A contract spraying firm needs a battery-powered multirotor drone that sprays field crops from its own tank. Ground sprayers crush the crop and can't enter wet or steep fields. The firm runs the machines daily, does its own repairs and pays for them. Crews travel by van, set up at the field edge, and refill and change packs many times a day. One broken arm must not end the day, so field crews must be able to replace it with hand tools.

This is a middle-priced product, 300 a year. The maker is a small drone builder. It has no carbon lay-up, and complex moulds must be earned by pieces used several times per machine.

The drone meets crop chemicals, dust and rough ground, and is rinsed with a low-pressure hose. It must take the firm's existing packs: 44.4 V, 22 Ah, 200 × 258 × 104 mm, 5.6 kg.

| Need | Target or limit |
|---|---|
| Liquid carried | 16 L, 16 kg |
| Mass with pack, tank empty | goal 20 kg, limit 25 kg |
| Hover power, full tank | about 4.4 kW |
| Full thrust | at least 1.7 × take-off weight |
| Hover, full tank | at least 8 min, a fifth of the charge left |
| Spray rate | at least 3 L/min |
| Width ready to fly | at most 2.7 m |
| Stowed, standing | at most 1,200 × 1,050 × 700 mm |
| Filler opening | at least 80 mm |
| Hard landing, full tank | twice the weight, on one side |
| Pack change | one person, no tools |

# The design

**What the loads are**

At the mass goal the drone takes off at 20 + 16 = 36 kg, or 353 N. I size the structure at the limit: 25 + 16 = 41 kg, or 402 N. A hard landing then puts 804 N on one side. Thrust must reach 1.7 × 402 = 683 N.

**How many rotors, and how big**

Hover power falls as the propellers grow. Six 30-inch propellers need about 2.6 kW of ideal power at 36 kg, and about 4.4 kW from the pack. With 24-inch ones this rises by 30/24, to 5.5 kW. With 36-inch ones the span is about 2.85 m, which is too wide.

Each 30-inch rotor should give about 125 N at 3,900 rpm.
- Four rotors give 500 N, only 1.2 times 402 N.
- Eight at the same spacing span 2.89 m.
- Six give 750 N, and span 2 × 814 + 762 = 2,390 mm with 52 mm between discs.

Full thrust takes 4.1 N m per motor. Hover at 41 kg takes 4.1 × 67/125 = 2.2 N m. An 8120 outrunner, rated 3 N m with a 6.5 N m peak, drives the hub directly. Full thrust is therefore for short bursts only.

**Getting 2.4 m into a van**

The arms must fold. The hinges sit 418 mm from the centre and the rotors 396 mm beyond them. Folded sideways toward the next hinge, an arm reaches 396 + 46 = 442 mm, but that hinge is only 418 mm away, so the arms would collide or need two levels. Folded at a right angle they clear each other, but the drone is then about 1.2 m both ways, over the limit. I let them drop instead. This sets the body's height: with the tubes at 511 mm, the pods hang 511 − 28 − 403 − 46 = 34 mm above the floor. The blades fold along the arms, on the outside.

**A hinge that thrust closes**

The pivot lies 28 mm below the tube's axis. Thrust then presses the hinge faces together, and the latch carries only weight and shocks. With the pivot on top, the latch would carry the full 125 × 0.403 = 50.4 N m in flight. Even if the faces met only at tube height, the pin would see 50.4/0.028 = 1.8 kN, or 32 MPa in double shear on 6 mm.

The halves are milled from 7075. The latch's outer tooth is eccentric by 1.5 mm, a 2.4° wedge that pulls the faces shut, and a ball detent keeps it there. An outer arm weighs about 1.6 kg, so raising it takes roughly 5 N m by hand. Nothing brakes it on the way down. A heel on the moving half stops it at 90°.

**Arms and body without carbon**

The arm tubes are drawn 6061, 35 × 1 mm. At the mouth of the root clamp the moment is 125 × 0.66 = 82 N m. Over 883 mm³ this gives 93 MPa, a third of yield. Each inner tube lies in cast clamp halves between two 1.5 mm plates of 7075, 44 mm apart. The halves stand 1 mm apart, so they grip the tube and not each other.

**Rotor and blades**

Each shaft runs in two sealed 6901 bearings. Spacers between both the inner and the outer rings keep the pressing force off the balls. Centrifugal force opens the blades. I estimate it at 1.8 kN a blade, which over the 16 × 6 mm beside the root's eye is 19 MPa in glass-filled nylon. The peak at the eye and its fatigue are still to be worked out and spin-tested. A 10 mm post on the hub takes the blade's pull, not the bolt's thread.

**Tank and pack on one line**

If the pack stood 250 mm behind the tank and balanced it when full, it would lie 185 mm behind the centre, and emptying the tank would move the balance by 5.6 × 185/20 = 52 mm. So the tank hangs under the body and the pack lies in a bay on top of it, open to the rear. The filler stands on a snout ahead of the body, with a 92 mm bore.

The tank is rotationally moulded HDPE with its threaded inserts moulded in. Its size scatters by about 1 %, so the M4 screws pass through 6 mm holes and slots. The necks are turned and welded on, which keeps threads and sealing faces true.

**Legs**

Skids 608 mm apart carry four legs of 18 × 1.5 mm tube, leaning 21°. With 402 N on each leg of one side, the moment at the socket is 402 × 0.165 = 66 N m, or 224 MPa against a yield of about 275. A 1 mm wall would see 309 MPa. Each socket is bolted through both plates, with a post between them.

**Spray line**

Six 015 fan nozzles pass about 3.5 L/min at 3 bar. They hang on stems below the motors and point inward when stowed. One 12 V diaphragm pump, rated 4 L/min and 3.5 bar, feeds them through bought push-in tees.

**Power and leads**

Full thrust draws 6 × 45 = 270 A. Two 150 A plugs in each pole and a 300 A fuse in the pack carry it. The plugs are also the main switch. Each arm has an 80 A fuse and one loom inside its tubes. The loom crosses the hinge 28 mm from the pivot, so folding asks for about 28 × π/2 = 44 mm, which loose turns in the tubes give. The hoses are tied under the arms.

Once the pack is plugged in, a wrong touch on the transmitter could start six 30-inch propellers beside the crew. A stop switch therefore sits in the rear of the skirt, above the plugs. The flight controller keeps all six motors locked from the moment of plugging in until someone holds the button for two seconds, and a press after landing locks them again. It ignores the button while the motors turn, so the switch can't trip in flight. Turning propellers bar the way to it, so those are stopped from the transmitter. Whoever unlocks the motors still stands among the propellers, so before release the controller needs a delay for stepping clear; none is set yet.

**What 300 a year pays for**

Pods (1,800 a year) and root clamps (3,600) are die-cast, with draft and even walls. Blades, boots and skid tees are moulded. The shell is vacuum-formed and the two main plates are laser-cut. The brace tees, two per machine, would need slanted slides, so they are sintered from nylon powder.

**Assembly and repair**

The frame comes first, then each finished arm slides in to a depth stop and is pinned, plugged in and clamped. Avionics, skirt, stop switch, legs, tank, pack and canopy follow. To change an arm, the crew takes out the pack, removes the canopy and the equipment plate, unplugs the loom, the signal lead and, on the two side arms, the antenna, frees the hose, takes out one screw and loosens the clamp.

**Check against the brief**

- Liquid: to be tested. I expect about 17 L to the brim.
- Mass: goal missed by the tally, still to be tested by weighing. The budget is 20 kg, but a first tally in aluminium comes to about 22.8 kg, inside the limit and over the goal.
- Hover power: 44.4 × 100 = 4.44 kW at 36 kg. Missed if the tally holds, at about 5.0 kW.
- Thrust: 1.9 times the weight at 41 kg; to be tested.
- Hover: 22 × 0.8/100 h = 10.6 min at 36 kg, 8.7 min at 41 kg; to be tested.
- Spray rate: 3.5 L/min; to be tested with the hoses' losses.
- Width: met, 2,390 mm.
- Stowed: met, about 1,015 × 935 × 610 mm.
- Filler: met, 92 mm.
- Landing: to be tested. The leg tubes stay below yield, at 224 MPa, only if both legs of a side share the load about equally. They stand only 136 mm apart, so a load 16 mm off their middle brings one to yield, as rough ground will. Stronger tubes, and perhaps legs farther apart along the skid, must be worked out first; tees, sockets and bonds are unproven.
- Pack change: met, with two straps and four plugs.
- Existing packs: the size fits the bay as drawn. The firm has yet to confirm their plugs, 300 A fuse and 270 A output.
- Arm change: met with hand tools, though lifting the equipment plate costs six screws and unplugging the leads that pass through it.
- Rinsing: to be tested. The motors are open, protected only by varnish and bearing seals.
- Dust and chemicals: not shown. Shell, seals, hoses and pump must be checked against the sprays the firm uses.
- Price: not costed; parts and labour must be priced before release.

Other weak spots are an unlatched arm that falls freely, and fatigue of the aluminium tubes at their screw holes.

Still to be done, besides the work named above. None of it is in the model that follows, and all of it holds up its release:
1. Give each hinge a damper that lets the arm sink slowly, sized against its 5 N m. Its type, and its place beside the fold pin, have yet to be worked out. Six of them add weight.
2. Run whole arms to failure under flight loads, and set a life after which the firm replaces the tubes.
3. Ask the firm whether it accepts 22.8 kg plus the dampers, and about 5.0 kW. If not, frame and arms must lose the excess.

design.py (build123d, millimetres) builds the pieces and their assembly, and ends with product, the parts list, where each made piece names the folder of its shop programs. Its other words: bodies: what moves as one, the first standing still; joins: how the copies of a body hold; joints: a tree, each at 0 in the pose drawn; stops: copies that meet at the end of a range; followers: pushed along until they touch; cables: drawn only; order: each copy with the way it comes from, and how far; show: about six seconds of the product at work; carries: the load of its use; yearly: how many are made in a year; spec: the ratings, loads, sizes and flows of such a product; drives: what moves each axis; tools: tool points with their payload; balances: it walks, flies, swims or balances. Part 1 of 4:

FILE: design.py
import functools
import math

from build123d import *


# Skeleton. An arm's own x runs outward, y across it and z up.
ARMS = 6
ARM_PITCH = 360 / ARMS
ARM_Z = 511  # tube axes above the floor
HINGE_R = 418  # body centre to the hinge faces
OUTER_L = 396  # hinge faces to the rotor axis
PIVOT_X, PIVOT_Z = -7, -28  # fold pin, from the middle of the hinge faces
FOLD_RANGE = 90
TUBE_D, TUBE_WALL = 35, 1

# Screw holes: clearance, tap drill, pitch
CLEAR = {3: 3.4, 4: 4.5, 5: 5.5}
TAP_DRILL = {3: 2.5, 4: 3.3, 5: 4.2}
PITCH = {3: 0.5, 4: 0.7, 5: 0.8}
LEAD_IN = 0.4
FIT, TUBE_FIT = 0.1, 0.2  # play of a machined seat, and of a drawn tube in its seat
GRIP, STRETCH = 0.09, 0.97  # interference of a plug; bore of rubber on a tube

# Shell: canopy and skirt meet at the height of the tube axes
LOBE_R, LOBE_HALF = 171, 37  # the faces that the arms leave
FLAT_R, FLAT_HALF = 162, 40  # the faces between them
SHELL_CORNER, SHELL_DRAFT, SHELL_WALL, SEAM = 9, 3, 1.7, 0.4
SKIRT_H, SKIRT_EDGE, SKIRT_LIP = 26, 3.5, 6
DOME_TOP, DOME_R, DOME_EDGE = 70, 410, 4
HOOD_TOP, HOOD_R, HOOD_Y, HOOD_EDGE = 79, 850, 22, 6
HOOD_Z, HOOD_FOOT, HOOD_INSET = 68, 22, 3
HOOD_FLANK = (195, 32, 300, 52)  # cone: x and y of its axis, its radius at HOOD_Z, its slope
HOOD_TAIL = (0, -110, 240, 54)
HOOD_FACETS = [((0, -134, 65), -70, 48), ((56, -112, 66), -35, 56), ((0, -144, 56), -90, 36)]  # point, bearing and rise of the normal
NOTCH_D = 41
CAMERA_NOTCH = (40, 12)
COVER_SCREW_Z, COVER_WASHER = -8, (6, 3, 1)
COVER_SIDES = ((30, 14), (90, 0), (150, -14), (210, 14), (330, -14))  # the flat, and the screw's place along it
TAB_W, TAB_H, TAB_R = 16, 30, 157.5
POST, POST_L, POST_TAP = 10, 38, 8
SWITCH_AT, SWITCH, SWITCH_NUT = (30, -12.5), (12, 11, 15), (14, 12, 3)  # x and z on the skirt's rear flat; thread, depth and rim; flats, thread and height
GROMMET_D, GROMMET_T, GROMMET_L = 50, 3, 6

# Centre body
PLATE_T, PLATE_GAP, PLATE_INSET = 1.5, 44, 5
PLATE_Z = PLATE_GAP / 2
HATCH_R = 80
DECK_R, DECK_T = 99, 2
DECK_SLOT, DECK_SLOT_R, UNIT_R = (22, 10), 66, 70
CLAMP_R, CLAMP_L, CLAMP_W, CLAMP_WALL, CLAMP_GAP = 128, 56, 56, 2.5, 1
CLAMP_BOLTS = (44, 46)
CLAMP_BOSS, CAST_DRAFT = 8, 2
PIP_D, PIP_H, PIP_BOSS, CLAMP_MOUTH = 3.2, 1.2, 5, 2  # two pips locate each clamp half in its plate
TUBE_START = 96
STOP_D, STOP_Y = 5, 12
BOARD_R, BOARD_T, BOARD_LIFT, BOARD_HOLE_R, BOARD_HOLE = 56, 2, 8, 56, 3.2
BOARD_POSTS = (30, 150, 270)
VOLTS, HOVER_AMPS, ARM_AMPS = 44.4, 100, 50  # the whole machine in the hover; the limit of one speed controller
BOARD_Z = -PLATE_Z + BOARD_LIFT
XT90, XT90_R = (20, 21, 10.4), 53  # AMASS XT90: length, width, height; the socket's middle
XT90_PITCH, XT90_PIN, XT90_BACK = 10.9, 3.8, 2.5
XT30, XT30_PITCH, XT30_PIN = (10.2, 5.2, 9), 5, 1.8  # AMASS XT30
AUX_AT = ((-7, -11), (7, -11))
MAINS_AT, MAINS_HOLE, MAINS_D = ((-18, 0), (-7, 0), (7, 0), (18, 0)), 4.5, 7  # 8 AWG, two leads a pole
# grommets: hole in the plate, bore, flange, thickness of the flange
LEAD_GROMMET, LEAD_HOLES = (10, MAINS_D, 14, 2), [(-24, 136), (-8, 136), (8, 136), (24, 136)]
WIRE_GROMMET, WIRE_HOLES = (6, 4, 9, 1.5), [(112, 39), (-112, 39), (-112, 50)]
LOOM_D, LOOM_Z = 9, -9  # 2 x 12 AWG and a signal pair in a braided sleeve; its place in the bungs
BUNG, BUNG_R = (33.6, LOOM_D, 6), 110  # seals a tube round its loom
TIE_W, TIE_T = 3.6, 1.2
AERIAL_AT, COAX_AT = [(128, -42), (-128, -42)], [(21, -72), (-21, -72)]  # under the bottom plate; through the equipment plate
AERIAL, AERIAL_STUD = (10, 50), (6, 8, 0.75)  # diameter, length and pitch

# Nose camera
CAMERA_W, CAMERA_D, CAMERA_H, CAMERA_Z = 94, 24, 38, 8
CAMERA_Y = -FLAT_R - 1
CAMERA_STUB, CAMERA_STUB_Z, CAMERA_SCREWS = (38, 13, 10), -6, 26
LAMP_D, LAMP_PITCH, LAMP_Z = 15, 66, -3
ANGLE, ANGLE_T, ANGLE_L, ANGLE_HOLE, ANGLE_CABLE = 25, 3, 40, 15, 6

# Antennas
MAST_R, MAST_D, MAST_L, MAST_SEAT = 263, 10, 56, 8
RING_D, RING_L, RING_TOP, RING_BLOCK, RING_LUG, SLIT = 41, 14, 30, 14, 30, 3
SEAT_D, SEAT_T, SEAT_SPIGOT = 26, 3, 8
PUCK_D, PUCK_H = 70, 17

# Fold hinge
HEAD, HEAD_CHAMFER, FIXED_HEAD, MOVING_HEAD = 42, 8, 18, 28
SOCKET_D, SOCKET_END, SOCKET_FLOOR, SOCKET_FILLET, MILL_R = 41.6, 54, 8, 6.5, 4.5
WAY_D, WAY_EDGE = 24, 1  # the cable way, and the chamfer at both its ends
EAR_R, EAR_GAP, KNUCKLE_W, KNUCKLE_R = 7, 28, 25.8, 6.5
KNUCKLE_WEB = 14  # joins the knuckle to its head, and carries the heel's moment
HEEL_FACE = -HEAD / 2 - PIVOT_Z  # from the pin; the heel lies flat under the fixed half's head while the arm hangs
HEEL_L, HEEL_LAND, HEEL_T = FIXED_HEAD + PIVOT_X, 7, 8  # between the ears
FOLD_BUSH = (6, 8, 8, 12)  # bore, outside, length, flange
PIN_D, PIN_PLAY, PIN_L = 6, 0.04, 40  # ISO 7379 shoulder screw
LUG_Y, LUG_X, LUG_R, LUG_H = 23, 49, 5, 12
SPOT_D, SPOT_Z, PIN_SCREW_X, SOCKET_SLIT, SLIT_L = 8, 20.5, 40, 1.5, 35
SEAL_BORE, SEAL_CORD = 28, 2  # O-ring 28 x 2
GROOVE_D, GROOVE_W, GROOVE_DEPTH = 28.6, 2.6, 1.75  # stretched 2 %, squeezed 12 %
POST_W, POST_TOP, POST_THREAD = 18, 31, 9  # the latch's post
LATCH_X, LATCH_BOSS, LATCH_W, LATCH_T, LATCH_HOLE, WAVE_GAP = -9, 22, 12, 9.3, 5.1, 0.7
LATCH_CAM = 1.5  # the outer catch is eccentric: a wedge of 2.4 degrees that draws the faces shut
CATCHES = ((0, 17, 0), (18, 36, LATCH_CAM))  # lugs of the moving half: start, radius about the latch's screw, eccentricity
TEETH = ((17.5, 22, (-LATCH_W / 2, 0), 0, 4), (36.1, 43, (-12, 12), LATCH_CAM, 8))  # radii, flanks, eccentricity, depth; the outer one engages first
LATCH_SPRING = (11, 5.3)
LATCH_POSE, LATCH_ASIDE = -30, -65  # it is shut at 0
LATCH_PIN, LATCH_PIN_R, LATCH_PIN_AT, LATCH_PIN_OUT = (3, 8), 7.8, -42, 3  # stops the latch shut and aside
LATCH_SLOT = (4, 3)  # width and depth of the pin's slot
PLUNGER, PLUNGER_BALL, PLUNGER_STROKE, PLUNGER_GAP = (4, 9), 2.5, 0.8, 0.1  # the detent that keeps the latch shut
DETENT_R, DIMPLE_D, RAMP_W, RAMP = 31.5, 2, 1.6, 30

# Motor pod; x from the rotor axis, z from the tube axis
POD_R, POD_NECK, POD_END, POD_WALL = 46, 28, -84, 2.5
POD_DECK, POD_RIM, LID_T = -0.25, -22.5, 3
POD_TUBE_END, BULKHEAD, BULKHEAD_HOLE, SADDLE_UNDER = -60, -59, 12, -7
BELL_ROOM, CAP_END, CAP_FLARE, CAP_INSET = 47, -40, 34, 1.2
POD_SCREWS_X, POD_SCREWS_Y, POD_PIN_X, POD_FLANGE = (-77, -66), 22.5, -72, 6.5
CAP_UNDER = POD_DECK + CLAMP_GAP  # the cap rests on the tube, clear of the deck
LID_SCREWS, LID_BOSS, LID_TAP = [(28.5, 28.5), (28.5, -28.5), (-51, 22.5), (-51, -22.5)], 8, 8
DRAIN_X, DRAIN_D = 38, 3
PHASE_X, PHASE_Y, PHASE_D = 31.5, (-7, 0, 7), 3.5  # 14 AWG
PHASE_PLUG, PHASE_Z, PHASE_SLOT, PHASE_CORNER = (14, 22, 9), -14.5, (11, 24), 2  # the plug passes through the slot
PHASE_SEAL, PHASE_SEAL_Z = (12, 25, 4), -3.2
ESC, ESC_X, ESC_PAD, PAD_SQUEEZE = (32, 56, 15), -10, (24, 50, 1.5), 0.3
ESC_EARS, ESC_EAR, ESC_EAR_Z = 66, (10, 3), 3  # pitch of its screws; width and thickness of the ears, and their height
ESC_FLOOR = POD_RIM + ESC_PAD[2] - PAD_SQUEEZE
ESC_SEAT = ESC_FLOOR + ESC_EAR_Z + ESC_EAR[1]
BEACON, BEACON_X, BEACON_HOLE = (18, 26, 10), -43, 4

# Motor: 8120 outrunner on two sealed 6901-2RS bearings
ROTOR_RPM, PUMP_RPM = 3900, 3000  # 100 KV on 44.4 V, under the propeller's load: 125 N, 4.1 N m and 45 A a rotor
BASE_D, BASE_T, BASE_PCD, PILOT_D, PILOT_L = 50, 4, 41, 30, 1.5
TOWER_D, TOWER_TOP, TOWER_STEP, TOWER_LIP = 32, 29.5, 35, 21
BEARING, INNER_RING = (12, 24, 6), 15.8
BEARING_Z = (3, 22)
BORE_GROOVE, SHAFT_GROOVE = (25.2, 1.3), (11.5, 1.1)  # DIN 472 24, DIN 471 12
STATOR_D, STATOR_H, STATOR_Z, STATOR_SLOTS, WINDING = 81, 20, 7, 36, 3
STATOR_PIN, STATOR_PIN_X = (3, 10), -21.5
ROTOR_D, ROTOR_BORE, MAGNET_BORE, ROTOR_Z, MAGNETS = 90, 87, 82, (1.5, 30), 40
BELL_RIM, BELL_TOP, BELL_FLAT, BELL_UNDER, BELL_BOSS = 36, 40, 60, 34, 15.5
VENTS, VENT_D, VENT_R = 8, 12, 33
SHAFT_SEAT, SHAFT_SEAT_L = 12.035, 11.5  # 12 s6 in the bell's H7: it only centres, since the head takes the thrust and the bell the torque
SHAFT_HEAD, SHAFT_END, SUPPORT = (15, 1.5), -2, (15, 2.5)  # the support washer keeps the shaft's circlip under the bore's
COLLAR_Z, COLLAR_PLAY = (1, 3), 0.3  # the collar that centres the inner spacer until the shaft is in

# Propeller, 30 x 10 inch
BLADE_R, BLADE_TOE = 41, 2
HUB_W, HUB_T, HUB_DISC, HUB_DISC_T, HUB_SCREWS = 20, 10, 44, 5, (28, 20)
HUB_WINDOW, HUB_WINDOW_Y, HUB_TAP = (17, 10), 15, 8
ROOT_R, ROOT_T, ROOT_L, BRIDGE_T, BRIDGE_MID = 14, 6, 28, 4, 26
BLADE_BUSH, BUSH_T = (10, 12, 7, 18), 1  # bore, outside, length, flange; it turns on a post of the hub, which takes the blade's 1.8 kN
HUB_TOP = BELL_TOP + HUB_T
BRIDGE_Z = HUB_TOP + BUSH_T + ROOT_T + WAVE_GAP
HUB_BLOCK = (BLADE_R - (ROOT_R + HUB_W / 2 * math.sin(math.radians(BLADE_TOE))) / math.cos(math.radians(BLADE_TOE)) - 0.05) * 2  # stops the folded blades
BLADE_LAND, BLADE_SPRING = 0.9, (16, 10.5, 0.25)
FOIL = ((0, 0), (0.04, 0.45), (0.14, 0.83), (0.32, 1), (0.55, 0.85), (0.8, 0.45), (1, 0))  # share of the chord, share of the thickness
# from the bolt, leading edge, trailing edge, rise, pitch angle, thickness, camber in per cent; the rise is the cone that lift and centrifugal force leave in flight
BLADE = [(12, 9, -9, 0, 0, 4.6, 0), (20, 10.5, -10.5, 0, 0, 5.2, 0), (30, 13, -14, 0.2, 5, 5.6, 1), (45, 18, -21, 0.8, 13, 5.2, 3), (62, 22.5, -27, 1.5, 18, 4.8, 5), (82, 25, -30, 2.3, 18.5, 4.6, 6),
         (108, 25.5, -30.5, 3.3, 16, 4.4, 6), (140, 24.5, -28.5, 4.5, 13.5, 4.2, 6), (180, 22.5, -25, 6, 11, 3.8, 6), (220, 20, -21.5, 7.5, 9, 3.4, 6), (260, 17, -17.5, 9, 8, 3, 6),
         (295, 14.5, -14, 10.3, 7, 2.6, 6), (318, 12.5, -11.5, 11.2, 6.5, 2.3, 6), (330, 10.5, -9.5, 11.6, 6, 2, 6), (337, 7.5, -7, 11.9, 6, 1.8, 5), (340, 4, -4, 12, 6, 1.6, 4)]

# Spray stem
STEM_D, STEM_L = 16, 135
BOOT_D, BOOT_L, BOOT_FLANGE, BOOT_T, BOOT_SCREWS = 23, 61, 37, 3, 30
NOZZLE_SPIGOT, NOZZLE_L, NOZZLE_PIN, NOZZLE_INLET = 14, 40, 6, 17
STEM_TOP = POD_RIM - LID_T
REDUCER_AT, REDUCER_TILT = (334, 0, -72), 38

# Landing gear
LEG_D, LEG_WALL, LEG_LEAN, LEG_Y = 18, 1.5, 21, 68
SKID_X, SKID_L, SLEEVE_D, SLEEVE_BORE, SLEEVE_L = 304, 496, 30, 17, 140
SKID_Z = SLEEVE_D / 2
LEG_SPAN = (ARM_Z - PLATE_Z - PLATE_T - SKID_Z) / math.cos(math.radians(LEG_LEAN))  # skid axis to bottom plate
LEG_TOP_X = SKID_X - LEG_SPAN * math.sin(math.radians(LEG_LEAN))
TEE_D, TEE_RUN, TEE_BRANCH, TEE_BOSS, TEE_LUG, TEE_SLIT = 24, 40, 42, 25, 15.5, (1.6, 14)
SKID_SEAT, BRACE_SEAT, BRACE_PIN = 11, 16, 7  # where the tubes end in their tees; the brace's cross bolt from its end
LEG_L, BRACE_AT, BRACKET_AT = 476, 112, 322
FOOT_D, FOOT_BORE, FOOT_SCREWS, FOOT_TAP, FOOT_PIN, FOOT_SPOT = 26, 26, 14, 10, 10, 12.5
LEG_POST = 22  # spans the plates over each leg, so that both take its moment
COLLAR_L, COLLAR_D, COLLAR_H, COLLAR_SLIT = 34, 25, 20, 1.5  # tank brackets
ARM_W, ARM_T, ARM_REACH = 16, 8, 36
HANG_PITCH, HANG_HEAD = 30, 12
BRACE_Z = SKID_Z + BRACE_AT * math.cos(math.radians(LEG_LEAN))
BRACE_L = 2 * (SKID_X - BRACE_AT * math.sin(math.radians(LEG_LEAN)) - BRACE_SEAT)

# Tank; z from its widest line
TANK_Z, TANK_WALL, TANK_EDGE, TANK_BLEND = 298, 3, 14, 6
TANK_W, TANK_REAR, TANK_FRONT, TANK_TOP, TANK_BOTTOM = 356, 200, -205, 68, -128
# point, bearing and rise of the normal
TANK_FACETS = [((TANK_W / 2, 0, 0), 0, 45), ((TANK_W / 2, 0, -36), 0, -50), ((0, TANK_REAR, 54), 90, 45), ((105, TANK_REAR, 0), 38, 0), ((105, TANK_REAR, 22), 42, 35),
               ((105, TANK_REAR, -45), 45, -32), ((105, TANK_FRONT, 0), -28, 0), ((0, TANK_FRONT, -22), -90, -50), ((0, -135, TANK_TOP), -90, 55)]
SNOUT_D, SNOUT_Y, SNOUT_TOP, SNOUT_BOTTOM = 124, -226, 62, -24
NECK_D, NECK_PITCH, NECK_BORE, NECK_TOP = 108, 3, 92, 83.5
NECK_FLANGE, FLANGE_T, NECK_PILOT = 114, 3, 2
CAP_D, CAP_H, CAP_CROWN = 128, 29, 100
CAP_WALL, CAP_SLEEVE, CAP_SHORT = 3, 2, 10
VENT_HOLE, VENT_BORE, UMBRELLA_D, RELIEF_D, RELIEF_PITCH = 6, 4, 14, 2, 10  # 4 L/min of air pass the bore at 5 m/s
RUN_OUT = 0.75  # pitches between a cap's thread and its floor
CAP_FLOOR = CAP_H - 2 * CAP_WALL
BAY_Z, BAY_Y, BAY_L, CHANNEL_R, CHANNEL_DEPTH = 50, 18, 272, 30, 4  # the battery's bay, open to the rear
LEDGE_W, LEDGE_IN = 60, 16  # ledges for the brackets
SPOUT_D, SPOUT_Y, SPOUT_L, SPOUT_BORE, SPOUT_PITCH, SPOUT_FLANGE = 36, 60, 21, 24, 2, 46
OUTLET_D, OUTLET_RECESS, OUTLET_T, PORT_D, PORT_PITCH = 56, 14, 11, 13.16, 1.337  # G1/4 port
FLUTES, FLUTE_R, FLUTE_DEPTH, FLUTE_L = 6, 9, 5, 18
FILLER_SEAL, FILLER_SQUEEZE = (NECK_D + 0.8, NECK_BORE, 5), 0.3  # closed-cell foam, which a hand can squeeze
OUTLET_SEAL, OUTLET_SQUEEZE = (SPOUT_D - 0.5, SPOUT_BORE, 3), 0.15
STRAINER_D, STRAINER_FLANGE, STRAINER_SEAT = 22, 27, 2  # its flange lies trapped under the seal
INSERT_D, INSERT_L, INSERT_FOOT, INSERT_TAP = 8, 12, (12, 3), 10  # blind M4 inserts, moulded in
INSERT_CLEAR = 6  # holes and slots over the inserts, under flanged screws: the tank's shrinkage scatters by 1 %
HANG_X = SKID_X - BRACKET_AT * math.sin(math.radians(LEG_LEAN)) - ARM_REACH
HANG_Z = SKID_Z + BRACKET_AT * math.cos(math.radians(LEG_LEAN)) - COLLAR_H / 2
LEDGE_Z = HANG_Z - TANK_Z
TRAY, TRAY_T, TRAY_SCREWS, TRAY_WINDOW = (196, 250), 4, (140, 200), (90, 50)
TRAY_CORNER, WINDOW_CORNER, PAD_T = 16, 10, 2
TRAY_SLOT, RECESS_D, RECESS_DEPTH = 9, 15, 2.4  # the recesses keep the screws' heads under the plate's face
TRAY_Z = TANK_Z + BAY_Z
PACK, PACK_EDGE, PACK_ZIP, ZIP_PULL = (200, 258, 104), 16, 54, (7, 22, 2)
PLUG_L = 28
STRAP_W, STRAP_T, STRAP_PITCH = 20, 1.2, 80

# Pump; z from the middle of its feet
PUMP_Z, PUMP_FEET, PUMP_FOOT, PUMP_OFF = 254, (74, 40), (22, 16), 40
PUMP_D, PUMP_TOP, PUMP_NECK, PUMP_BOTTOM, PUMP_PORT = 50, 40, -40, -76, -52

UP = (Align.CENTER, Align.CENTER, Align.MIN)
DOWN = (Align.CENTER, Align.CENTER, Align.MAX)


def sin(degrees):
    return math.sin(math.radians(degrees))


def cos(degrees):
    return math.cos(math.radians(degrees))


def tan(degrees):
    return math.tan(math.radians(degrees))


def turned(x, y, angle):
    return x * cos(angle) - y * sin(angle), x * sin(angle) + y * cos(angle)


def grid(across, along):
    return [(i * across / 2, j * along / 2) for i in (1, -1) for j in (1, -1)]


def round_arms(points):
    return [turned(x, y, k * ARM_PITCH) for k in range(ARMS) for x, y in points]


def both_sides(facets):
    """Planes for a list of facets, mirrored about the middle."""
    planes = []
    for (x, y, z), bearing, rise in facets:
        for side in (1, -1) if abs(bearing) != 90 else (1,):
            planes.append(Plane((side * x, y, z), z_dir=(side * cos(bearing) * cos(rise), sin(bearing) * cos(rise), sin(rise))))
    return planes


def section(points):
    """A half section (radius, z) to revolve about z."""
    with BuildSketch(Plane.XZ) as half:
        with BuildLine():
            Polyline(*points, close=True)
        make_face()
    return half.sketch


def bore(at, along, d, depth, point=False):
    """A hole from at, with the drill's point if it is blind."""
    with BuildPart() as hole:
        revolve(section([(0, 0), (d / 2, 0), (d / 2, depth), (0, depth + point * d / 2 / tan(59))]), Axis.Z)
    return Plane(at, z_dir=along).location * hole.part


def tapped(at, along, m, depth):
    """A blind tapped hole: the thread, and the core hole three pitches deeper."""
    return bore(at, along, m, depth) + bore(at, along, TAP_DRILL[m], depth + 3 * PITCH[m], True)


ROOT_BOLTS = round_arms([(CLAMP_R + x, y) for x, y in grid(*CLAMP_BOLTS)])
PIPS = [(s * CLAMP_BOLTS[0] / 2, 0) for s in (1, -1)]
PIP_HOLES = round_arms([(CLAMP_R + x, y) for x, y in PIPS])
STOPS = round_arms([(TUBE_START - STOP_D / 2, STOP_Y)])
LEG_TOPS = grid(2 * LEG_TOP_X, 2 * LEG_Y)
FOOT_PAIR = [(0, s * FOOT_SCREWS / 2) for s in (1, -1)]
FOOT_HOLES = [(x, y + dy) for x, y in LEG_TOPS for dx, dy in FOOT_PAIR]
BOARD_HOLES = [turned(BOARD_HOLE_R, 0, a) for a in BOARD_POSTS]
XT90_PINS = round_arms([(XT90_R - XT90[0] / 2 + XT90_BACK, s * XT90_PITCH / 2) for s in (-1, 1)])
XT30_PINS = [(x + s * XT30_PITCH / 2, y) for x, y in AUX_AT for s in (-1, 1)]
POSTS = [turned(TAB_R - POST / 2, shift, side) for side, shift in COVER_SIDES]
ANGLE_Y = CAMERA_Y + CAMERA_STUB[1]
ANGLE_HOLES = [(s * CAMERA_SCREWS / 2, ANGLE_Y + ANGLE_HOLE) for s in (1, -1)]
HANG_HOLES = [(x, y + s * HANG_PITCH / 2) for x, y in grid(2 * HANG_X, 2 * LEG_Y) for s in (1, -1)]
TRAY_HOLES = [(x, BAY_Y + y) for x, y in grid(*TRAY_SCREWS)]


# ---------------------------------------------------------------- shell

def shell_outline(inset):
    """Plan of the body: six lobes and six flats."""
    corners = round_arms([(LOBE_R, -LOBE_HALF), (LOBE_R, LOBE_HALF), turned(FLAT_R, -FLAT_HALF, ARM_PITCH / 2), turned(FLAT_R, FLAT_HALF, ARM_PITCH / 2)])
    with BuildSketch() as plan:
        Polygon(*corners, align=None)
        fillet(plan.vertices(), SHELL_CORNER)
        if inset:
            offset(amount=-inset)
    return plan.sketch


def shell_band(inset, low, high):
    """The shell's wall line, leaning in from the seam."""
    with BuildPart() as band:
        loft([Pos(0, 0, z) * shell_outline(inset + z * tan(SHELL_DRAFT)) for z in (low, high)], ruled=True)
    return band.part


def crown(top, radius, y=0):
    """Everything under a spherical crown."""
    reach = 1.3 * LOBE_R
    with BuildPart() as cap:
        with BuildSketch(Plane.XZ):
            with BuildLine():
                arc = RadiusArc((0, top), (reach, top - radius + math.sqrt(radius**2 - reach**2)), radius)
                Polyline(arc @ 1, (reach, -40), (0, -40), (0, top))
            make_face()
        revolve(axis=Axis.Z)
    return Pos(0, y, 0) * Rot(0, 0, 90) * cap.part


@functools.cache
def canopy_body(wall, low):
    """The canopy as a solid, wall inside its outer face."""
    with BuildPart() as hood:
        add(crown(HOOD_TOP - wall, HOOD_R - wall, HOOD_Y))
        for (x, y, radius, slope), side in ((HOOD_FLANK, 1), (HOOD_FLANK, -1), (HOOD_TAIL, 1)):
            radius -= wall / sin(slope)
            with Locations(Pos(side * x, y, HOOD_FOOT) * Rot(0, 0, math.degrees(math.atan2(y, side * x)))):
                Cone(radius + (HOOD_Z - HOOD_FOOT) / tan(slope), radius - 20 / tan(slope), HOOD_Z - HOOD_FOOT + 20, align=UP, mode=Mode.INTERSECT)
        for plane in both_sides(HOOD_FACETS):
            split(bisect_by=plane.offset(-wall), keep=Keep.BOTTOM)
        fillet([e for e in creases(hood.part) if e.bounding_box().max.Z > HOOD_FOOT + 1], HOOD_EDGE - wall)
        add(shell_band(wall + HOOD_INSET, 0, HOOD_TOP + 1), mode=Mode.INTERSECT)
    with BuildPart() as body:
        add(shell_band(wall, low, DOME_TOP + 1))
        add(crown(DOME_TOP - wall, DOME_R - wall), mode=Mode.INTERSECT)
        fillet(body.faces().filter_by(GeomType.SPHERE)[0].edges().filter_by(lambda e: e.bounding_box().max.Z < DOME_TOP - 20), DOME_EDGE - wall)
        add(hood.part)
    return body.part


def arm_notches():
    return [bore((*turned(FLAT_R - 5, 0, k * ARM_PITCH), 0), (*turned(1, 0, k * ARM_PITCH), 0), NOTCH_D, 20) for k in range(ARMS)]


def make_canopy():
    with BuildPart() as canopy:
        add(canopy_body(0, SEAM / 2))
        add(canopy_body(SHELL_WALL, -1), mode=Mode.SUBTRACT)
        add(arm_notches(), mode=Mode.SUBTRACT)
    return canopy.part


def skirt_body(wall, low):
    with BuildPart() as body:
        add(shell_band(wall, low, SKIRT_H - wall))
        fillet(body.edges().group_by(Axis.Z)[-1], SKIRT_EDGE - wall)
    return body.part


def cover_screw(side=0, shift=0, flip=1, z=COVER_SCREW_Z):
    """Where a cover screw's head, or the stop switch's rim, bears, and the way it points."""
    return (*turned(FLAT_R + z * tan(SHELL_DRAFT), shift, side), flip * z), (*turned(-cos(SHELL_DRAFT), 0, side), flip * sin(SHELL_DRAFT))


def make_skirt():
    """Built as it is formed, bottom up; it is turned over about y."""
    with BuildPart() as skirt:
        add(skirt_body(0, SEAM / 2))
        add(skirt_body(SHELL_WALL, -1), mode=Mode.SUBTRACT)
        extrude(shell_outline(SKIRT_LIP), amount=SKIRT_H, mode=Mode.SUBTRACT)
        add(arm_notches(), mode=Mode.SUBTRACT)
        with Locations((0, -FLAT_R, 0)):
            Box(CAMERA_NOTCH[0], 8, CAMERA_NOTCH[1], align=UP, mode=Mode.SUBTRACT)
        for side in COVER_SIDES:
            at, way = cover_screw(*side, -1)
            add(bore(Vector(at) - Vector(way), way, CLEAR[3], 5), mode=Mode.SUBTRACT)
        at, way = cover_screw(90, SWITCH_AT[0], -1, SWITCH_AT[1])
        add(bore(Vector(at) - Vector(way), way, SWITCH[0] + 2 * FIT, 5), mode=Mode.SUBTRACT)
    return skirt.part


# ---------------------------------------------------------------- tank

def creases(solid):
    """The edges at which two faces meet at an angle."""
    sides = {}
    for face in solid.faces():
        for edge in face.edges():
            sides.setdefault(edge, []).append(face.normal_at(edge @ 0.5))
    return [edge for edge, normals in sides.items() if normals[0].get_angle(normals[-1]) > 5]


@functools.cache
def tank_body(wall):
    """The tank as a solid, wall inside its outer face."""
    with BuildPart() as hull:
        with Locations((0, (TANK_REAR + TANK_FRONT) / 2, (TANK_TOP + TANK_BOTTOM) / 2)):
            Box(TANK_W - 2 * TANK_EDGE, TANK_REAR - TANK_FRONT - 2 * TANK_EDGE, TANK_TOP - TANK_BOTTOM - 2 * TANK_EDGE)
        for plane in both_sides(TANK_FACETS):
            split(bisect_by=plane.offset(-TANK_EDGE), keep=Keep.BOTTOM)
        offset(amount=TANK_EDGE - wall, kind=Kind.ARC)
    with BuildPart() as snout:
        with Locations((0, 0, SNOUT_BOTTOM + wall)):
            Cylinder(SNOUT_D / 2 - wall, SNOUT_TOP - SNOUT_BOTTOM - 2 * wall, align=UP)
        rims = snout.edges().filter_by(GeomType.CIRCLE).group_by(Axis.Z)
        fillet(rims[0], 2 * TANK_EDGE - wall)
        fillet(rims[1], TANK_BLEND - 1 - wall)
    with BuildPart() as bay:
        with Locations((0, BAY_Y - BAY_L / 2 - wall, BAY_Z - wall)):
            Box(2 * TANK_W, 2 * BAY_L, TANK_TOP, align=(Align.CENTER, Align.MIN, Align.MIN))
        with Locations(*[(x, y, LEDGE_Z - wall) for x, y in grid(2 * (HANG_X - LEDGE_IN + TANK_W / 4), 2 * LEG_Y)]):
            Box(TANK_W / 2 + 2 * wall, LEDGE_W + 2 * wall, TANK_TOP, align=UP)
        fillet([e for e in bay.edges() if e.bounding_box().min.Z < LEDGE_Z + 1 and abs(e.center().X) < TANK_W * 0.7 or abs(e.length - 2 * TANK_W) < 1 and e.center().Z < TANK_TOP], TANK_BLEND + wall)
    with BuildPart() as body:
        add(hull.part)
        add(bay.part, mode=Mode.SUBTRACT)
        with Locations(*[Location((0, BAY_Y + s * STRAP_PITCH / 2, BAY_Z + CHANNEL_R - CHANNEL_DEPTH), (0, 90, 0)) for s in (1, -1)]):
            Cylinder(CHANNEL_R + wall, 2 * TANK_W, mode=Mode.SUBTRACT)  # for the straps
        fillet(creases(body.part), TANK_BLEND - wall)
        with Locations((0, SNOUT_Y, 0)):
            add(snout.part)
        fillet(creases(body.part), TANK_WALL + wall)
    return body.part


def tank_inserts():
    """Place and way in of each insert."""
    return ([((x, y, LEDGE_Z), (0, 0, -1)) for x, y in HANG_HOLES] + [((x, y, BAY_Z), (0, 0, -1)) for x, y in TRAY_HOLES]
            + [((x, TANK_REAR, PUMP_Z - TANK_Z + z), (0, -1, 0)) for x, z in grid(*PUMP_FEET)])


def insert_body(wall=0):
    """An insert from its mouth down, or the closed boss that the tank's wall forms round it."""
    r, foot, flare = INSERT_D / 2 + wall, INSERT_FOOT[0] / 2 + wall, (INSERT_FOOT[0] - INSERT_D) / 2
    top, low = INSERT_FOOT[1] - INSERT_L + wall * tan(22.5), -INSERT_L - wall
    root = [(r + wall * 1.5, 0), (r, -wall * 1.5)] if wall else [(r, 0)]
    with BuildPart() as body:
        revolve(section([(0, 0), *root, (r, top + flare), (foot, top), (foot, low), (0, low)]), Axis.Z)
        fillet(body.edges().filter_by(GeomType.CIRCLE).group_by(Axis.Z)[0], wall + flare / 2)
    return body.part


def tank_skin(wall):
    """The tank's outer or inner face, with the inserts standing in it."""
    with BuildPart() as skin:
        add(tank_body(wall))
        with Locations(*[Plane(at, z_dir=-Vector(way)) for at, way in tank_inserts()]):
            add(insert_body(wall), mode=Mode.SUBTRACT)
    return skin.part


def make_tank():
    with BuildPart() as tank:
        add(tank_skin(0))
        add(tank_skin(TANK_WALL), mode=Mode.SUBTRACT)
        add(bore((0, SNOUT_Y, SNOUT_TOP), (0, 0, -1), NECK_BORE + 2 * NECK_PILOT, 2 * TANK_WALL), mode=Mode.SUBTRACT)
        add(bore((0, SPOUT_Y, TANK_BOTTOM), (0, 0, 1), SPOUT_BORE + 2 * NECK_PILOT, 2 * TANK_WALL), mode=Mode.SUBTRACT)
    return tank.part


# ---------------------------------------------------------------- blades

def mean_line(x, lead, trail, rise, pitch, thick, camber, hand):
    """Points of a section's arched middle line, from the leading edge back."""
    chord = lead - trail
    return [Vector(x, hand * (lead - s * chord), rise + (lead - s * chord) * tan(pitch) + camber / 100 * chord * 4 * s * (1 - s)) for s, h in FOIL]


def aerofoil(row, hand):
    """A blade's section, with a land at both edges."""
    *_, thick, camber = row
    upper, lower = ([at + Vector(0, 0, way * (BLADE_LAND + (thick - BLADE_LAND) * h) / 2) for at, (s, h) in zip(mean_line(*row, hand), FOIL)] for way in (1, -1))
    spacing = [s**0.75 for s, h in FOIL]
    return Wire([Edge.make_spline(upper, parameters=spacing), Edge.make_line(upper[-1], lower[-1]), Edge.make_spline(lower, parameters=spacing), Edge.make_line(lower[0], upper[0])])


def make_blade(hand=1, eye=BLADE_BUSH[1]):
    """hand 1 turns anticlockwise, seen from above."""
    wing = Solid.make_loft([aerofoil(row, hand) for row in BLADE])
    with BuildPart() as blade:
        with BuildSketch():
            with Locations(((ROOT_L - ROOT_R) / 2, 0)):
                SlotOverall(ROOT_L + ROOT_R, 2 * ROOT_R)
        extrude(amount=ROOT_T / 2, both=True, taper=CAST_DRAFT)
        add(wing)
        Hole(eye / 2)
    return blade.part


# ---------------------------------------------------------------- centre body

def make_top_plate():
    with BuildPart() as plate:
        with BuildSketch():
            add(shell_outline(PLATE_INSET))
            Circle(HATCH_R, mode=Mode.SUBTRACT)
            with Locations(*ROOT_BOLTS, *PIP_HOLES, *STOPS, *POSTS, *LEG_TOPS, *round_arms([(CLAMP_R, 0)])):
                Circle(CLEAR[3] / 2, mode=Mode.SUBTRACT)
            with Locations(*FOOT_HOLES):
                Circle(CLEAR[4] / 2, mode=Mode.SUBTRACT)
        extrude(amount=PLATE_T)
    return plate.part


def make_bottom_plate():
    with BuildPart() as plate:
        with BuildSketch():
            add(shell_outline(PLATE_INSET))
            for places, d in ((ROOT_BOLTS + PIP_HOLES + STOPS + BOARD_HOLES + ANGLE_HOLES, CLEAR[3]), (FOOT_HOLES, CLEAR[4]), (LEAD_HOLES, LEAD_GROMMET[0]), (WIRE_HOLES, WIRE_GROMMET[0]),
                              (AERIAL_AT, AERIAL_STUD[0] + 2 * FIT)):
                with Locations(*places):
                    Circle(d / 2, mode=Mode.SUBTRACT)
        extrude(amount=PLATE_T)
    return plate.part


def make_equipment_plate():
    with BuildPart() as plate:
        with BuildSketch() as plan:
            RegularPolygon(DECK_R, 2 * ARMS, major_radius=False, rotation=ARM_PITCH / 4)
            fillet(plan.vertices(), 10)
            with PolarLocations(DECK_SLOT_R, ARMS):
                SlotOverall(*DECK_SLOT, rotation=90, mode=Mode.SUBTRACT)
            with Locations(*STOPS, *COAX_AT):
                Circle(CLEAR[3] / 2, mode=Mode.SUBTRACT)
        extrude(amount=DECK_T)
    return plate.part


def along_x(d, start, end):
    return bore((start, 0, 0), (1, 0, 0), d, end - start)


def root_clamp_seat():
    """The tube's seat, with a lead-in at both ends."""
    r, end = TUBE_D / 2, CLAMP_L / 2 - CLAMP_MOUTH
    with BuildPart() as seat:
        revolve(Rot(0, 90, 0) * section([(0, 0), (r, 0), (r, end), (r + CLAMP_MOUTH, end + 2 * CLAMP_MOUTH), (0, end + 2 * CLAMP_MOUTH)]), Axis.X)
        mirror(about=Plane.YZ)
    return seat.part


def root_clamp_casting():
    low = CLAMP_GAP / 2
    with BuildPart() as clamp:
        add(along_x(TUBE_D + 2 * CLAMP_WALL, -CLAMP_L, CLAMP_L))
        with Locations((0, 0, low)):
            Box(2 * CLAMP_L, 2 * CLAMP_W, CLAMP_WALL, align=UP)
        with BuildSketch(Plane.XY.offset(PLATE_Z)):
            with Locations(*grid(*CLAMP_BOLTS), (0, 0)):
                Circle(CLAMP_BOSS / 2)
            with GridLocations(CLAMP_BOLTS[0], 0, 2, 1):
                Rectangle(CLAMP_WALL, CLAMP_BOLTS[1])
            with Locations(*PIPS):
                Circle(PIP_BOSS / 2)
        extrude(amount=low + 1 - PLATE_Z, taper=-CAST_DRAFT)
        with BuildSketch(Plane.XY.offset(low)):
            RectangleRounded(CLAMP_L, CLAMP_W, 5)
        extrude(amount=PLATE_Z, taper=CAST_DRAFT, mode=Mode.INTERSECT)
        with Locations(*[(x, y, PLATE_Z) for x, y in PIPS]):
            Cone(PIP_D / 2, PIP_D / 2 - PIP_H * tan(5 * CAST_DRAFT), PIP_H, align=UP)
        add(root_clamp_seat(), mode=Mode.SUBTRACT)
    return clamp.part


def make_root_clamp():
    with BuildPart() as clamp:
        add(root_clamp_casting())
        with Locations(*grid(*CLAMP_BOLTS)):
            Hole(CLEAR[3] / 2)
        Hole(3 / 2)  # M3, retaining screw
    return clamp.part


def make_cover_post():
    at, way = cover_screw()
    with BuildPart() as post:
        Box(POST, POST, POST_L, align=DOWN)
        add(tapped((0, 0, 0), (0, 0, -1), 3, POST_TAP), mode=Mode.SUBTRACT)
        add(bore(Vector(at) - Vector(TAB_R - POST / 2, 0, PLATE_Z), way, 3, 2 * POST), mode=Mode.SUBTRACT)
    return post.part


def make_leg_post():
    with BuildPart() as post:
        Cylinder(LEG_POST / 2, PLATE_GAP, align=DOWN)
        with Locations(*FOOT_PAIR):
            Hole(CLEAR[4] / 2)
        add(tapped((0, 0, 0), (0, 0, -1), 3, POST_TAP), mode=Mode.SUBTRACT)
    return post.part


def make_tube_bung():
    """Bored off centre to take the loom, and squeezed onto it by the tube"""
    outside, hole, thick = BUNG
    with BuildPart() as bung:
        Cylinder(outside / 2, thick, align=UP)
        with Locations((0, LOOM_Z)):
            Hole(hole / 2)
    return bung.part


def make_cover_tab():
    """Lies flat; its two slopes match the canopy and the skirt."""
    thick = FLAT_R - SHELL_WALL - TAB_R - 0.05
    end = thick - TAB_H / 2 * tan(SHELL_DRAFT)
    with BuildPart() as tab:
        with BuildSketch(Plane.XZ):
            Polygon((-TAB_H / 2, 0), (TAB_H / 2, 0), (TAB_H / 2, end), (0, thick), (-TAB_H / 2, end), align=None)
        extrude(amount=TAB_W / 2, both=True)
        with Locations((-COVER_SCREW_Z, 0)):
            Hole(2)
    return tab.part


def make_arm_grommet():
    with BuildPart() as grommet:
        r = round(STRETCH * TUBE_D) / 2
        revolve(section([(r, -GROMMET_L), (NOTCH_D / 2, -GROMMET_L), (NOTCH_D / 2, 0), (GROMMET_D / 2, 0), (GROMMET_D / 2, GROMMET_T / 2), (r + 2, GROMMET_T), (r, GROMMET_T)]), Axis.Z)
    return grommet.part


def make_camera_bracket():
    with BuildPart() as angle:
        with BuildSketch(Plane.YZ):
            Polygon((0, 0), (ANGLE, 0), (ANGLE, ANGLE_T), (ANGLE_T, ANGLE_T), (ANGLE_T, ANGLE), (0, ANGLE), align=None)
        extrude(amount=ANGLE_L / 2, both=True)
        for side in (1, -1):
            add(bore((side * CAMERA_SCREWS / 2, ANGLE_HOLE, 0), (0, 0, 1), 3, ANGLE_T), mode=Mode.SUBTRACT)
            add(bore((side * CAMERA_SCREWS / 2, 0, PLATE_Z + CAMERA_STUB_Z), (0, 1, 0), CLEAR[3], ANGLE_T), mode=Mode.SUBTRACT)
        add(bore((0, 0, PLATE_Z + CAMERA_STUB_Z), (0, 1, 0), ANGLE_CABLE, ANGLE_T), mode=Mode.SUBTRACT)
    return angle.part


def make_power_board():
    with BuildPart() as board:
        with BuildSketch():
            RegularPolygon(BOARD_R, ARMS, major_radius=False, rotation=ARM_PITCH / 2)
            for places, d in ((BOARD_HOLES, BOARD_HOLE), (MAINS_AT, MAINS_HOLE), (XT90_PINS, XT90_PIN), (XT30_PINS, XT30_PIN)):
                with Locations(*places):
                    Circle(d / 2, mode=Mode.SUBTRACT)
        extrude(amount=BOARD_T)
    return board.part


# ---------------------------------------------------------------- tubes

def tube(d, wall, length, holes=()):
    """A tube along x from 0. holes: place, the way to the wall, and whether both walls are drilled."""
    with BuildPart() as piece:
        with BuildSketch(Plane.YZ):
            Circle(d / 2)
            Circle(d / 2 - wall, mode=Mode.SUBTRACT)
        extrude(amount=length)
        for x, way, both in holes:
            add(bore(Vector(x, 0, 0) + Vector(way) * d / 2, -Vector(way), CLEAR[3], d if both else d / 2), mode=Mode.SUBTRACT)
    return piece.part


TOP, SIDE = (0, 0, 1), (0, 1, 0)
INNER_L = HINGE_R - SOCKET_FLOOR - TUBE_START
LEG_HOLES = [(BRACKET_AT - SKID_SEAT, SIDE, True), (LEG_L - FOOT_PIN, SIDE, True)]
# diameter, wall, length, holes
TUBES = {
    "inner": (TUBE_D, TUBE_WALL, INNER_L, [(CLAMP_R - TUBE_START, TOP, False), (HINGE_R - PIN_SCREW_X - TUBE_START, TOP, False)]),
    "outer": (TUBE_D, TUBE_WALL, OUTER_L + POD_TUBE_END - SOCKET_FLOOR, [(PIN_SCREW_X - SOCKET_FLOOR, TOP, False), (OUTER_L + POD_PIN_X - SOCKET_FLOOR, TOP, False)]),
    "front leg": (LEG_D, LEG_WALL, LEG_L, LEG_HOLES + [(BRACE_AT - SKID_SEAT, SIDE, True)]),
    "rear leg": (LEG_D, LEG_WALL, LEG_L, LEG_HOLES),
    "skid": (LEG_D, LEG_WALL, SKID_L, [(SKID_L / 2 + s * LEG_Y, TOP, True) for s in (1, -1)]),
    "brace": (LEG_D, LEG_WALL, BRACE_L, [(x, SIDE, True) for x in (BRACE_PIN, BRACE_L - BRACE_PIN)]),
    "stem": (STEM_D, TUBE_WALL, STEM_L, [(STEM_L - NOZZLE_PIN, SIDE, False)]),
    "mast": (MAST_D, TUBE_WALL, MAST_L, []),
    "sleeve": (SLEEVE_D, (SLEEVE_D - SLEEVE_BORE) / 2, SLEEVE_L, []),
}


def make_inner_tube():
    return tube(*TUBES["inner"])


def make_outer_tube():
    return tube(*TUBES["outer"])


def make_front_leg():
    return tube(*TUBES["front leg"])


def make_rear_leg():
    return tube(*TUBES["rear leg"])


def make_skid():
    return tube(*TUBES["skid"])


def make_brace():
    return tube(*TUBES["brace"])


def make_stem():
    return tube(*TUBES["stem"])


def make_mast():
    return tube(*TUBES["mast"])


def make_skid_sleeve():
    return tube(*TUBES["sleeve"])


# ---------------------------------------------------------------- fold hinge

def socket_section():
    with BuildSketch() as across:
        Circle(SOCKET_D / 2)
        Rectangle(2 * (LUG_Y + LUG_R), LUG_H)
        fillet(across.vertices().filter_by(lambda v: abs(v.X) < LUG_Y and abs(v.Y) > 1), SOCKET_FILLET)
    return across.sketch


def socket_plan(way):
    with BuildSketch() as plan:
        Rectangle(2 * SOCKET_END, HEAD)
        with Locations((way * LUG_X, LUG_Y), (way * LUG_X, -LUG_Y)):
            Circle(LUG_R)
        with Locations((way * (LUG_X + LUG_R / 2), 0)):
            Rectangle(LUG_R, 2 * LUG_Y)
        fillet(plan.vertices().filter_by(lambda v: 0 < way * v.X < LUG_X and abs(abs(v.Y) - HEAD / 2) < 0.1), SOCKET_FILLET)
    return plan.sketch


def hinge_socket(way):
    with BuildPart() as socket:
        extrude(Plane.YZ * socket_section(), amount=SOCKET_END, dir=(way, 0, 0))
        extrude(socket_plan(way), amount=HEAD, both=True, mode=Mode.INTERSECT)
    return socket.part


def socket_holes(way):
    """Tube seat, cable way, slit, clamp screws and retaining screw."""
    with BuildPart() as holes:
        r = (TUBE_D + TUBE_FIT) / 2
        seat = section([(0, 0), (WAY_D / 2 + WAY_EDGE, 0), (WAY_D / 2, WAY_EDGE), (WAY_D / 2, SOCKET_FLOOR - WAY_EDGE), (WAY_D / 2 + WAY_EDGE, SOCKET_FLOOR), (r, SOCKET_FLOOR),
                        (r, SOCKET_END - LEAD_IN), (r + LEAD_IN, SOCKET_END), (0, SOCKET_END)])
        revolve(Rot(0, 90 * way, 0) * seat, Axis.X)
        with Locations((way * SOCKET_END, 0, 0)):
            Box(2 * SLIT_L, 2 * HEAD, SOCKET_SLIT)
        for y in (LUG_Y, -LUG_Y):
            add(bore((way * LUG_X, y, 0), TOP, CLEAR[3], HEAD))
            add(bore((way * LUG_X, y, LUG_H / 2), TOP, 6, HEAD))
            add(bore((way * LUG_X, y, 0), (0, 0, -1), 3, HEAD))
        add(bore((way * PIN_SCREW_X, 0, 0), TOP, 3, HEAD))
        add(bore((way * PIN_SCREW_X, 0, SPOT_Z), TOP, SPOT_D, 2))
    return holes.part


def fixed_section():
    low, half = PIVOT_Z - EAR_R, HEAD / 2
    with BuildSketch() as across:
        Polygon((half, low), (half, half - HEAD_CHAMFER), (half - HEAD_CHAMFER, half), (HEAD_CHAMFER - half, half), (-half, half - HEAD_CHAMFER), (-half, low), align=None)
    return across.sketch


def ear_profile():
    with BuildSketch() as side:
        with Locations((PIVOT_X, PIVOT_Z)):
            Circle(EAR_R)
            Rectangle(2 * EAR_R, HEAD / 2, align=(Align.CENTER, Align.MIN))
    return side.sketch


def post_plan():
    with BuildSketch() as plan:
        with Locations((LATCH_X, 0)):
            Circle(POST_W / 2)
            Rectangle(-LATCH_X, POST_W, align=(Align.MIN, Align.CENTER))
    return plan.sketch


LATCH_PIN_XY = Vector(LATCH_X, 0) + turned(LATCH_PIN_R, 0, LATCH_PIN_AT)
LATCH_PIN_Z = POST_TOP + LATCH_PIN_OUT - LATCH_PIN[1]


def make_fixed_half():
    with BuildPart() as half:
        extrude(Plane.YZ * fixed_section(), amount=FIXED_HEAD, dir=(-1, 0, 0))
        with Locations((0, 0, -HEAD / 2)):
            Box(HEAD, 2 * HEAD, HEAD, align=DOWN, mode=Mode.SUBTRACT)
        for side in (1, -1):
            extrude(Plane.XZ.offset(side * EAR_GAP / 2) * ear_profile(), amount=(HEAD - EAR_GAP) / 2, dir=(0, -side, 0))
        extrude(post_plan(), amount=POST_TOP)
        add(hinge_socket(-1))
        add(socket_holes(-1), mode=Mode.SUBTRACT)
        add(bore((PIVOT_X, -HEAD, PIVOT_Z), SIDE, PIN_D, 2 * HEAD), mode=Mode.SUBTRACT)
        add(tapped((LATCH_X, 0, POST_TOP), (0, 0, -1), 4, POST_THREAD), mode=Mode.SUBTRACT)
        add(bore(LATCH_PIN_XY + (0, 0, POST_TOP), (0, 0, -1), LATCH_PIN[0], POST_TOP - LATCH_PIN_Z + 0.5, True), mode=Mode.SUBTRACT)
        with BuildSketch(Plane.YZ):
            Circle(GROOVE_D / 2 + GROOVE_W)
            Circle(GROOVE_D / 2, mode=Mode.SUBTRACT)
        extrude(amount=-GROOVE_DEPTH, mode=Mode.SUBTRACT)
    return half.part


def moving_section():
    with BuildSketch() as across:
        Rectangle(HEAD, HEAD)
        chamfer(across.vertices(), HEAD_CHAMFER)
    return across.sketch


def knuckle_profile():
    """The eye round the pin, its web to the head, and the heel."""
    web = KNUCKLE_WEB - PIVOT_X
    with BuildSketch() as side:
        Circle(KNUCKLE_R)
        Polygon((-KNUCKLE_R, 0), (-HEEL_FACE, HEEL_LAND - HEEL_L), (-HEEL_FACE, -HEEL_L), (HEEL_T - HEEL_FACE, -HEEL_L), (web, 0), (web, 2 * EAR_R), (-PIVOT_X, 2 * EAR_R),
                (-PIVOT_X, KNUCKLE_R), (0, KNUCKLE_R), align=None)
    return Pos(PIVOT_X, PIVOT_Z) * side.sketch


def heel_section():
    """The head's lower chamfers run on into the knuckle, blended for the cutter."""
    half, side = HEAD / 2, KNUCKLE_W / 2
    edge = [(half, 0), (half, HEAD_CHAMFER - half), (side, HEAD_CHAMFER - HEAD + side), (side, PIVOT_Z)]
    with BuildSketch() as across:
        Polygon(*[(-y, z) for y, z in edge], *edge[::-1], align=None)
        fillet(across.vertices().group_by(Axis.Y)[1], SOCKET_FILLET)
        add(moving_section())
    return across.sketch


def catch_plan():
    lugs = []
    for start, radius, cam in CATCHES:
        with BuildSketch() as lug:
            with Locations((start, 0)):
                Rectangle(HEAD, POST_W, align=(Align.MIN, Align.CENTER))
            with Locations((LATCH_X, cam)):
                Circle(radius, mode=Mode.INTERSECT)
        lugs.append(lug.sketch)
    return lugs[0] + lugs[1]


def make_moving_half():
    with BuildPart() as half:
        extrude(Plane.YZ * moving_section(), amount=MOVING_HEAD, dir=(1, 0, 0))
        extrude(Plane.XZ * knuckle_profile(), amount=KNUCKLE_W / 2, both=True)
        extrude(Plane.YZ * heel_section(), amount=KNUCKLE_WEB, dir=(1, 0, 0))
        extrude(catch_plan(), amount=POST_TOP, dir=TOP)
        add(hinge_socket(1))
        add(socket_holes(1), mode=Mode.SUBTRACT)
        add(bore((PIVOT_X, -HEAD, PIVOT_Z), SIDE, FOLD_BUSH[1], 2 * HEAD), mode=Mode.SUBTRACT)
        with BuildSketch(Plane.YZ.offset(CATCHES[1][0])):
            with Locations((-POST_W / 2, POST_TOP)):
                Polygon((0, 0), (0, -RAMP_W * tan(RAMP)), (RAMP_W, 0), align=None)
        extrude(amount=MOVING_HEAD - CATCHES[1][0], mode=Mode.SUBTRACT)  # lifts the detent's ball onto the catch
        with Locations((LATCH_X + DETENT_R, 0, POST_TOP)):
            Cone(0, DIMPLE_D / 2, DIMPLE_D / 2, align=DOWN, mode=Mode.SUBTRACT)
    return half.part

def tooth_plan(inner, outer, flanks, cam):
    with BuildSketch() as plan:
        Circle(outer)
        with Locations((0, cam)):
            Circle(inner, mode=Mode.SUBTRACT)
        with Locations((0, flanks[0])):
            Rectangle(outer, flanks[1] - flanks[0], align=Align.MIN, mode=Mode.INTERSECT)
    return plan.sketch


def latch_plan():
    inner, outer, flanks, cam, depth = TEETH[-1]
    with BuildSketch() as plan:
        Circle(LATCH_BOSS / 2)
        Rectangle(inner + 2, LATCH_W, align=(Align.MIN, Align.CENTER))
        add(tooth_plan(inner, outer, flanks, cam))
        fillet(plan.vertices().filter_by(lambda v: abs(abs(v.Y) - LATCH_W / 2) < 0.01), 3.5)
    return plan.sketch


def latch_slot():
    """The stop pin meets one end when the latch is shut, and the other when it is aside."""
    short = math.degrees((LATCH_SLOT[0] - LATCH_PIN[0]) / 2 / LATCH_PIN_R)
    with BuildSketch() as slot:
        SlotArc(Edge.make_circle(LATCH_PIN_R, start_angle=LATCH_PIN_AT + short, end_angle=LATCH_PIN_AT - LATCH_ASIDE - short), LATCH_SLOT[0])
    return slot.sketch


def make_latch():
    with BuildPart() as latch:
        extrude(latch_plan(), amount=LATCH_T)
        for *plan, depth in TEETH:
            extrude(tooth_plan(*plan), amount=-depth)
        extrude(latch_slot(), amount=LATCH_SLOT[1], dir=TOP, mode=Mode.SUBTRACT)
        Hole(LATCH_HOLE / 2)
        with Locations((DETENT_R, 0)):
            Hole(PLUNGER[0] / 2)  # M4
    return latch.part


# ---------------------------------------------------------------- motor pod

def pod_outline(inset=0):
    with BuildSketch() as plan:
        Circle(POD_R - inset)
        Rectangle(-POD_END - inset, 2 * (POD_NECK - inset), align=(Align.MAX, Align.CENTER))
        fillet(plan.vertices().group_by(Axis.X)[1], 12 + inset)
        fillet(plan.vertices().group_by(Axis.X)[0], 6 - inset)
    return plan.sketch


def bell_room(low, margin=0):
    """The room round the motor, from low up; it widens with the draft."""
    with BuildPart() as room:
        with Locations((0, 0, low)):
            Cone(BELL_ROOM + margin, BELL_ROOM + margin + POD_R * tan(CAST_DRAFT), POD_R, align=UP)
        with BuildSketch(Plane.XY.offset(low)):
            with Locations((CAP_END - margin, 0)):
                Rectangle(3 * POD_R, 3 * POD_R, align=(Align.MIN, Align.CENTER))
        extrude(amount=POD_R, taper=-CAST_DRAFT)
    return room.part


def saddle(wall=0):
    """The tube's seat up to the bulkhead; with a wall, the metal round it and under the clamp screws."""
    with BuildPart() as seat:
        add(along_x(TUBE_D + 2 * wall, POD_END - 1, 0))
        if wall:
            with Locations((0, 0, SADDLE_UNDER)):
                Box(-2 * POD_END, 2 * POD_R, POD_R, align=UP)
        split(bisect_by=Plane((BULKHEAD + wall, 0, 0), z_dir=(cos(CAST_DRAFT), 0, -sin(CAST_DRAFT))), keep=Keep.BOTTOM)
    return seat.part


ESC_HOLES = [(ESC_X, s * ESC_EARS / 2) for s in (1, -1)]


def pod_room():
    """The controller's room, and the pockets beside the tube saddle."""
    with BuildPart() as room:
        extrude(Pos(0, 0, POD_RIM) * pod_outline(POD_WALL), amount=POD_DECK - POD_WALL - POD_RIM, taper=CAST_DRAFT)
        add(saddle(POD_WALL), mode=Mode.SUBTRACT)
        with Locations(*[(x, y, POD_RIM) for x, y in LID_SCREWS], *[(x, y, ESC_SEAT) for x, y in ESC_HOLES]):
            Cone(LID_BOSS / 2, LID_BOSS / 2 - POD_RIM * tan(CAST_DRAFT), -POD_RIM, align=UP, mode=Mode.SUBTRACT)
    return room.part


def pod_casting():
    with BuildPart() as pod:
        extrude(Pos(0, 0, POD_RIM) * pod_outline(), amount=POD_DECK - POD_RIM, taper=CAST_DRAFT * 0.75)
        add(pod_room(), mode=Mode.SUBTRACT)
        add(saddle(), mode=Mode.SUBTRACT)
        with BuildSketch(Plane.XY.offset(POD_DECK - POD_WALL)):
            Circle(PILOT_D / 2 + FIT)
            with Locations((PHASE_X, 0)):
                RectangleRounded(*PHASE_SLOT, PHASE_CORNER)
        extrude(amount=POD_WALL, taper=-CAST_DRAFT, mode=Mode.SUBTRACT)
    return pod.part


BASE_HOLES = [turned(BASE_PCD / 2, 0, 45 + 90 * k) for k in range(4)]
CAP_HOLES = [(x, s * POD_SCREWS_Y) for x in POD_SCREWS_X for s in (1, -1)]


def make_pod():
    with BuildPart() as pod:
        add(pod_casting())
        with Locations(*BASE_HOLES):
            Hole(CLEAR[3] / 2)
        add(bore((POD_TUBE_END, 0, LOOM_Z), (1, 0, 0), BULKHEAD_HOLE, 2 * POD_WALL), mode=Mode.SUBTRACT)
        add([bore((x, y, 0), (0, 0, -1), 3, 2 - SADDLE_UNDER) for x, y in CAP_HOLES], mode=Mode.SUBTRACT)
        add([tapped((x, y, z), TOP, 3, LID_TAP) for places, z in ((LID_SCREWS, POD_RIM), (ESC_HOLES, ESC_SEAT)) for x, y in places], mode=Mode.SUBTRACT)
    return pod.part


def make_phase_seal():
    """Slit to take the wires"""
    with BuildPart() as seal:
        with BuildSketch():
            RectangleRounded(*PHASE_SEAL[:2], PHASE_CORNER)
            with Locations(*[(0, y) for y in PHASE_Y]):
                Circle(PHASE_D / 2, mode=Mode.SUBTRACT)
        extrude(amount=PHASE_SEAL[2])
    return seal.part


def cap_flare(wall):
    """The cap's round back, which rises to the motor."""
    r = TUBE_D / 2 + POD_WALL - wall
    return Rot(0, 90, 0) * section([(0, POD_END - 10), (r, POD_END - 10), (r, POD_TUBE_END + wall / 2), (CAP_FLARE - wall, CAP_END + wall / 2), (0, CAP_END + wall / 2)])


def pod_cap_room():
    with BuildPart() as room:
        revolve(cap_flare(POD_WALL), Axis.X)
        with BuildSketch():
            Rectangle(4 * POD_R, 2 * (POD_NECK - CAP_INSET - POD_WALL))
        extrude(amount=CAP_FLARE, taper=CAST_DRAFT, mode=Mode.INTERSECT)
        add(bell_room(POD_DECK, POD_WALL + CAP_INSET), mode=Mode.SUBTRACT)
    return room.part


def pod_cap_casting():
    low, r = CAP_UNDER, TUBE_D / 2 + POD_WALL
    with BuildPart() as cap:
        revolve(cap_flare(0), Axis.X)
        with Locations((0, 0, low)):
            Box(-2 * POD_END, 2 * POD_R, POD_FLANGE, align=UP)
        with Locations((POD_PIN_X, 0, 0)):
            Cone(5, 4, r + 1, align=UP)
        extrude(Pos(0, 0, low) * pod_outline(CAP_INSET), amount=CAP_FLARE + 1, taper=CAST_DRAFT * 0.75, mode=Mode.INTERSECT)
        add(bell_room(POD_DECK), mode=Mode.SUBTRACT)
        add(pod_cap_room(), mode=Mode.SUBTRACT)
    return cap.part


def make_pod_cap():
    with BuildPart() as cap:
        add(pod_cap_casting())
        with Locations(*CAP_HOLES):
            Hole(CLEAR[3] / 2)
        with Locations((POD_PIN_X, 0)):
            Hole(3 / 2)  # M3, retaining screw
    return cap.part


BOOT_HOLES = [(0, s * BOOT_SCREWS / 2) for s in (1, -1)]


def make_pod_lid():
    with BuildPart() as lid:
        with BuildSketch():
            add(pod_outline())
            for places, d in ((LID_SCREWS, CLEAR[3]), (BOOT_HOLES, 3), ([(BEACON_X, 0)], BEACON_HOLE), ([(DRAIN_X, 0)], DRAIN_D)):
                with Locations(*places):
                    Circle(d / 2, mode=Mode.SUBTRACT)
        extrude(amount=LID_T)
    return lid.part
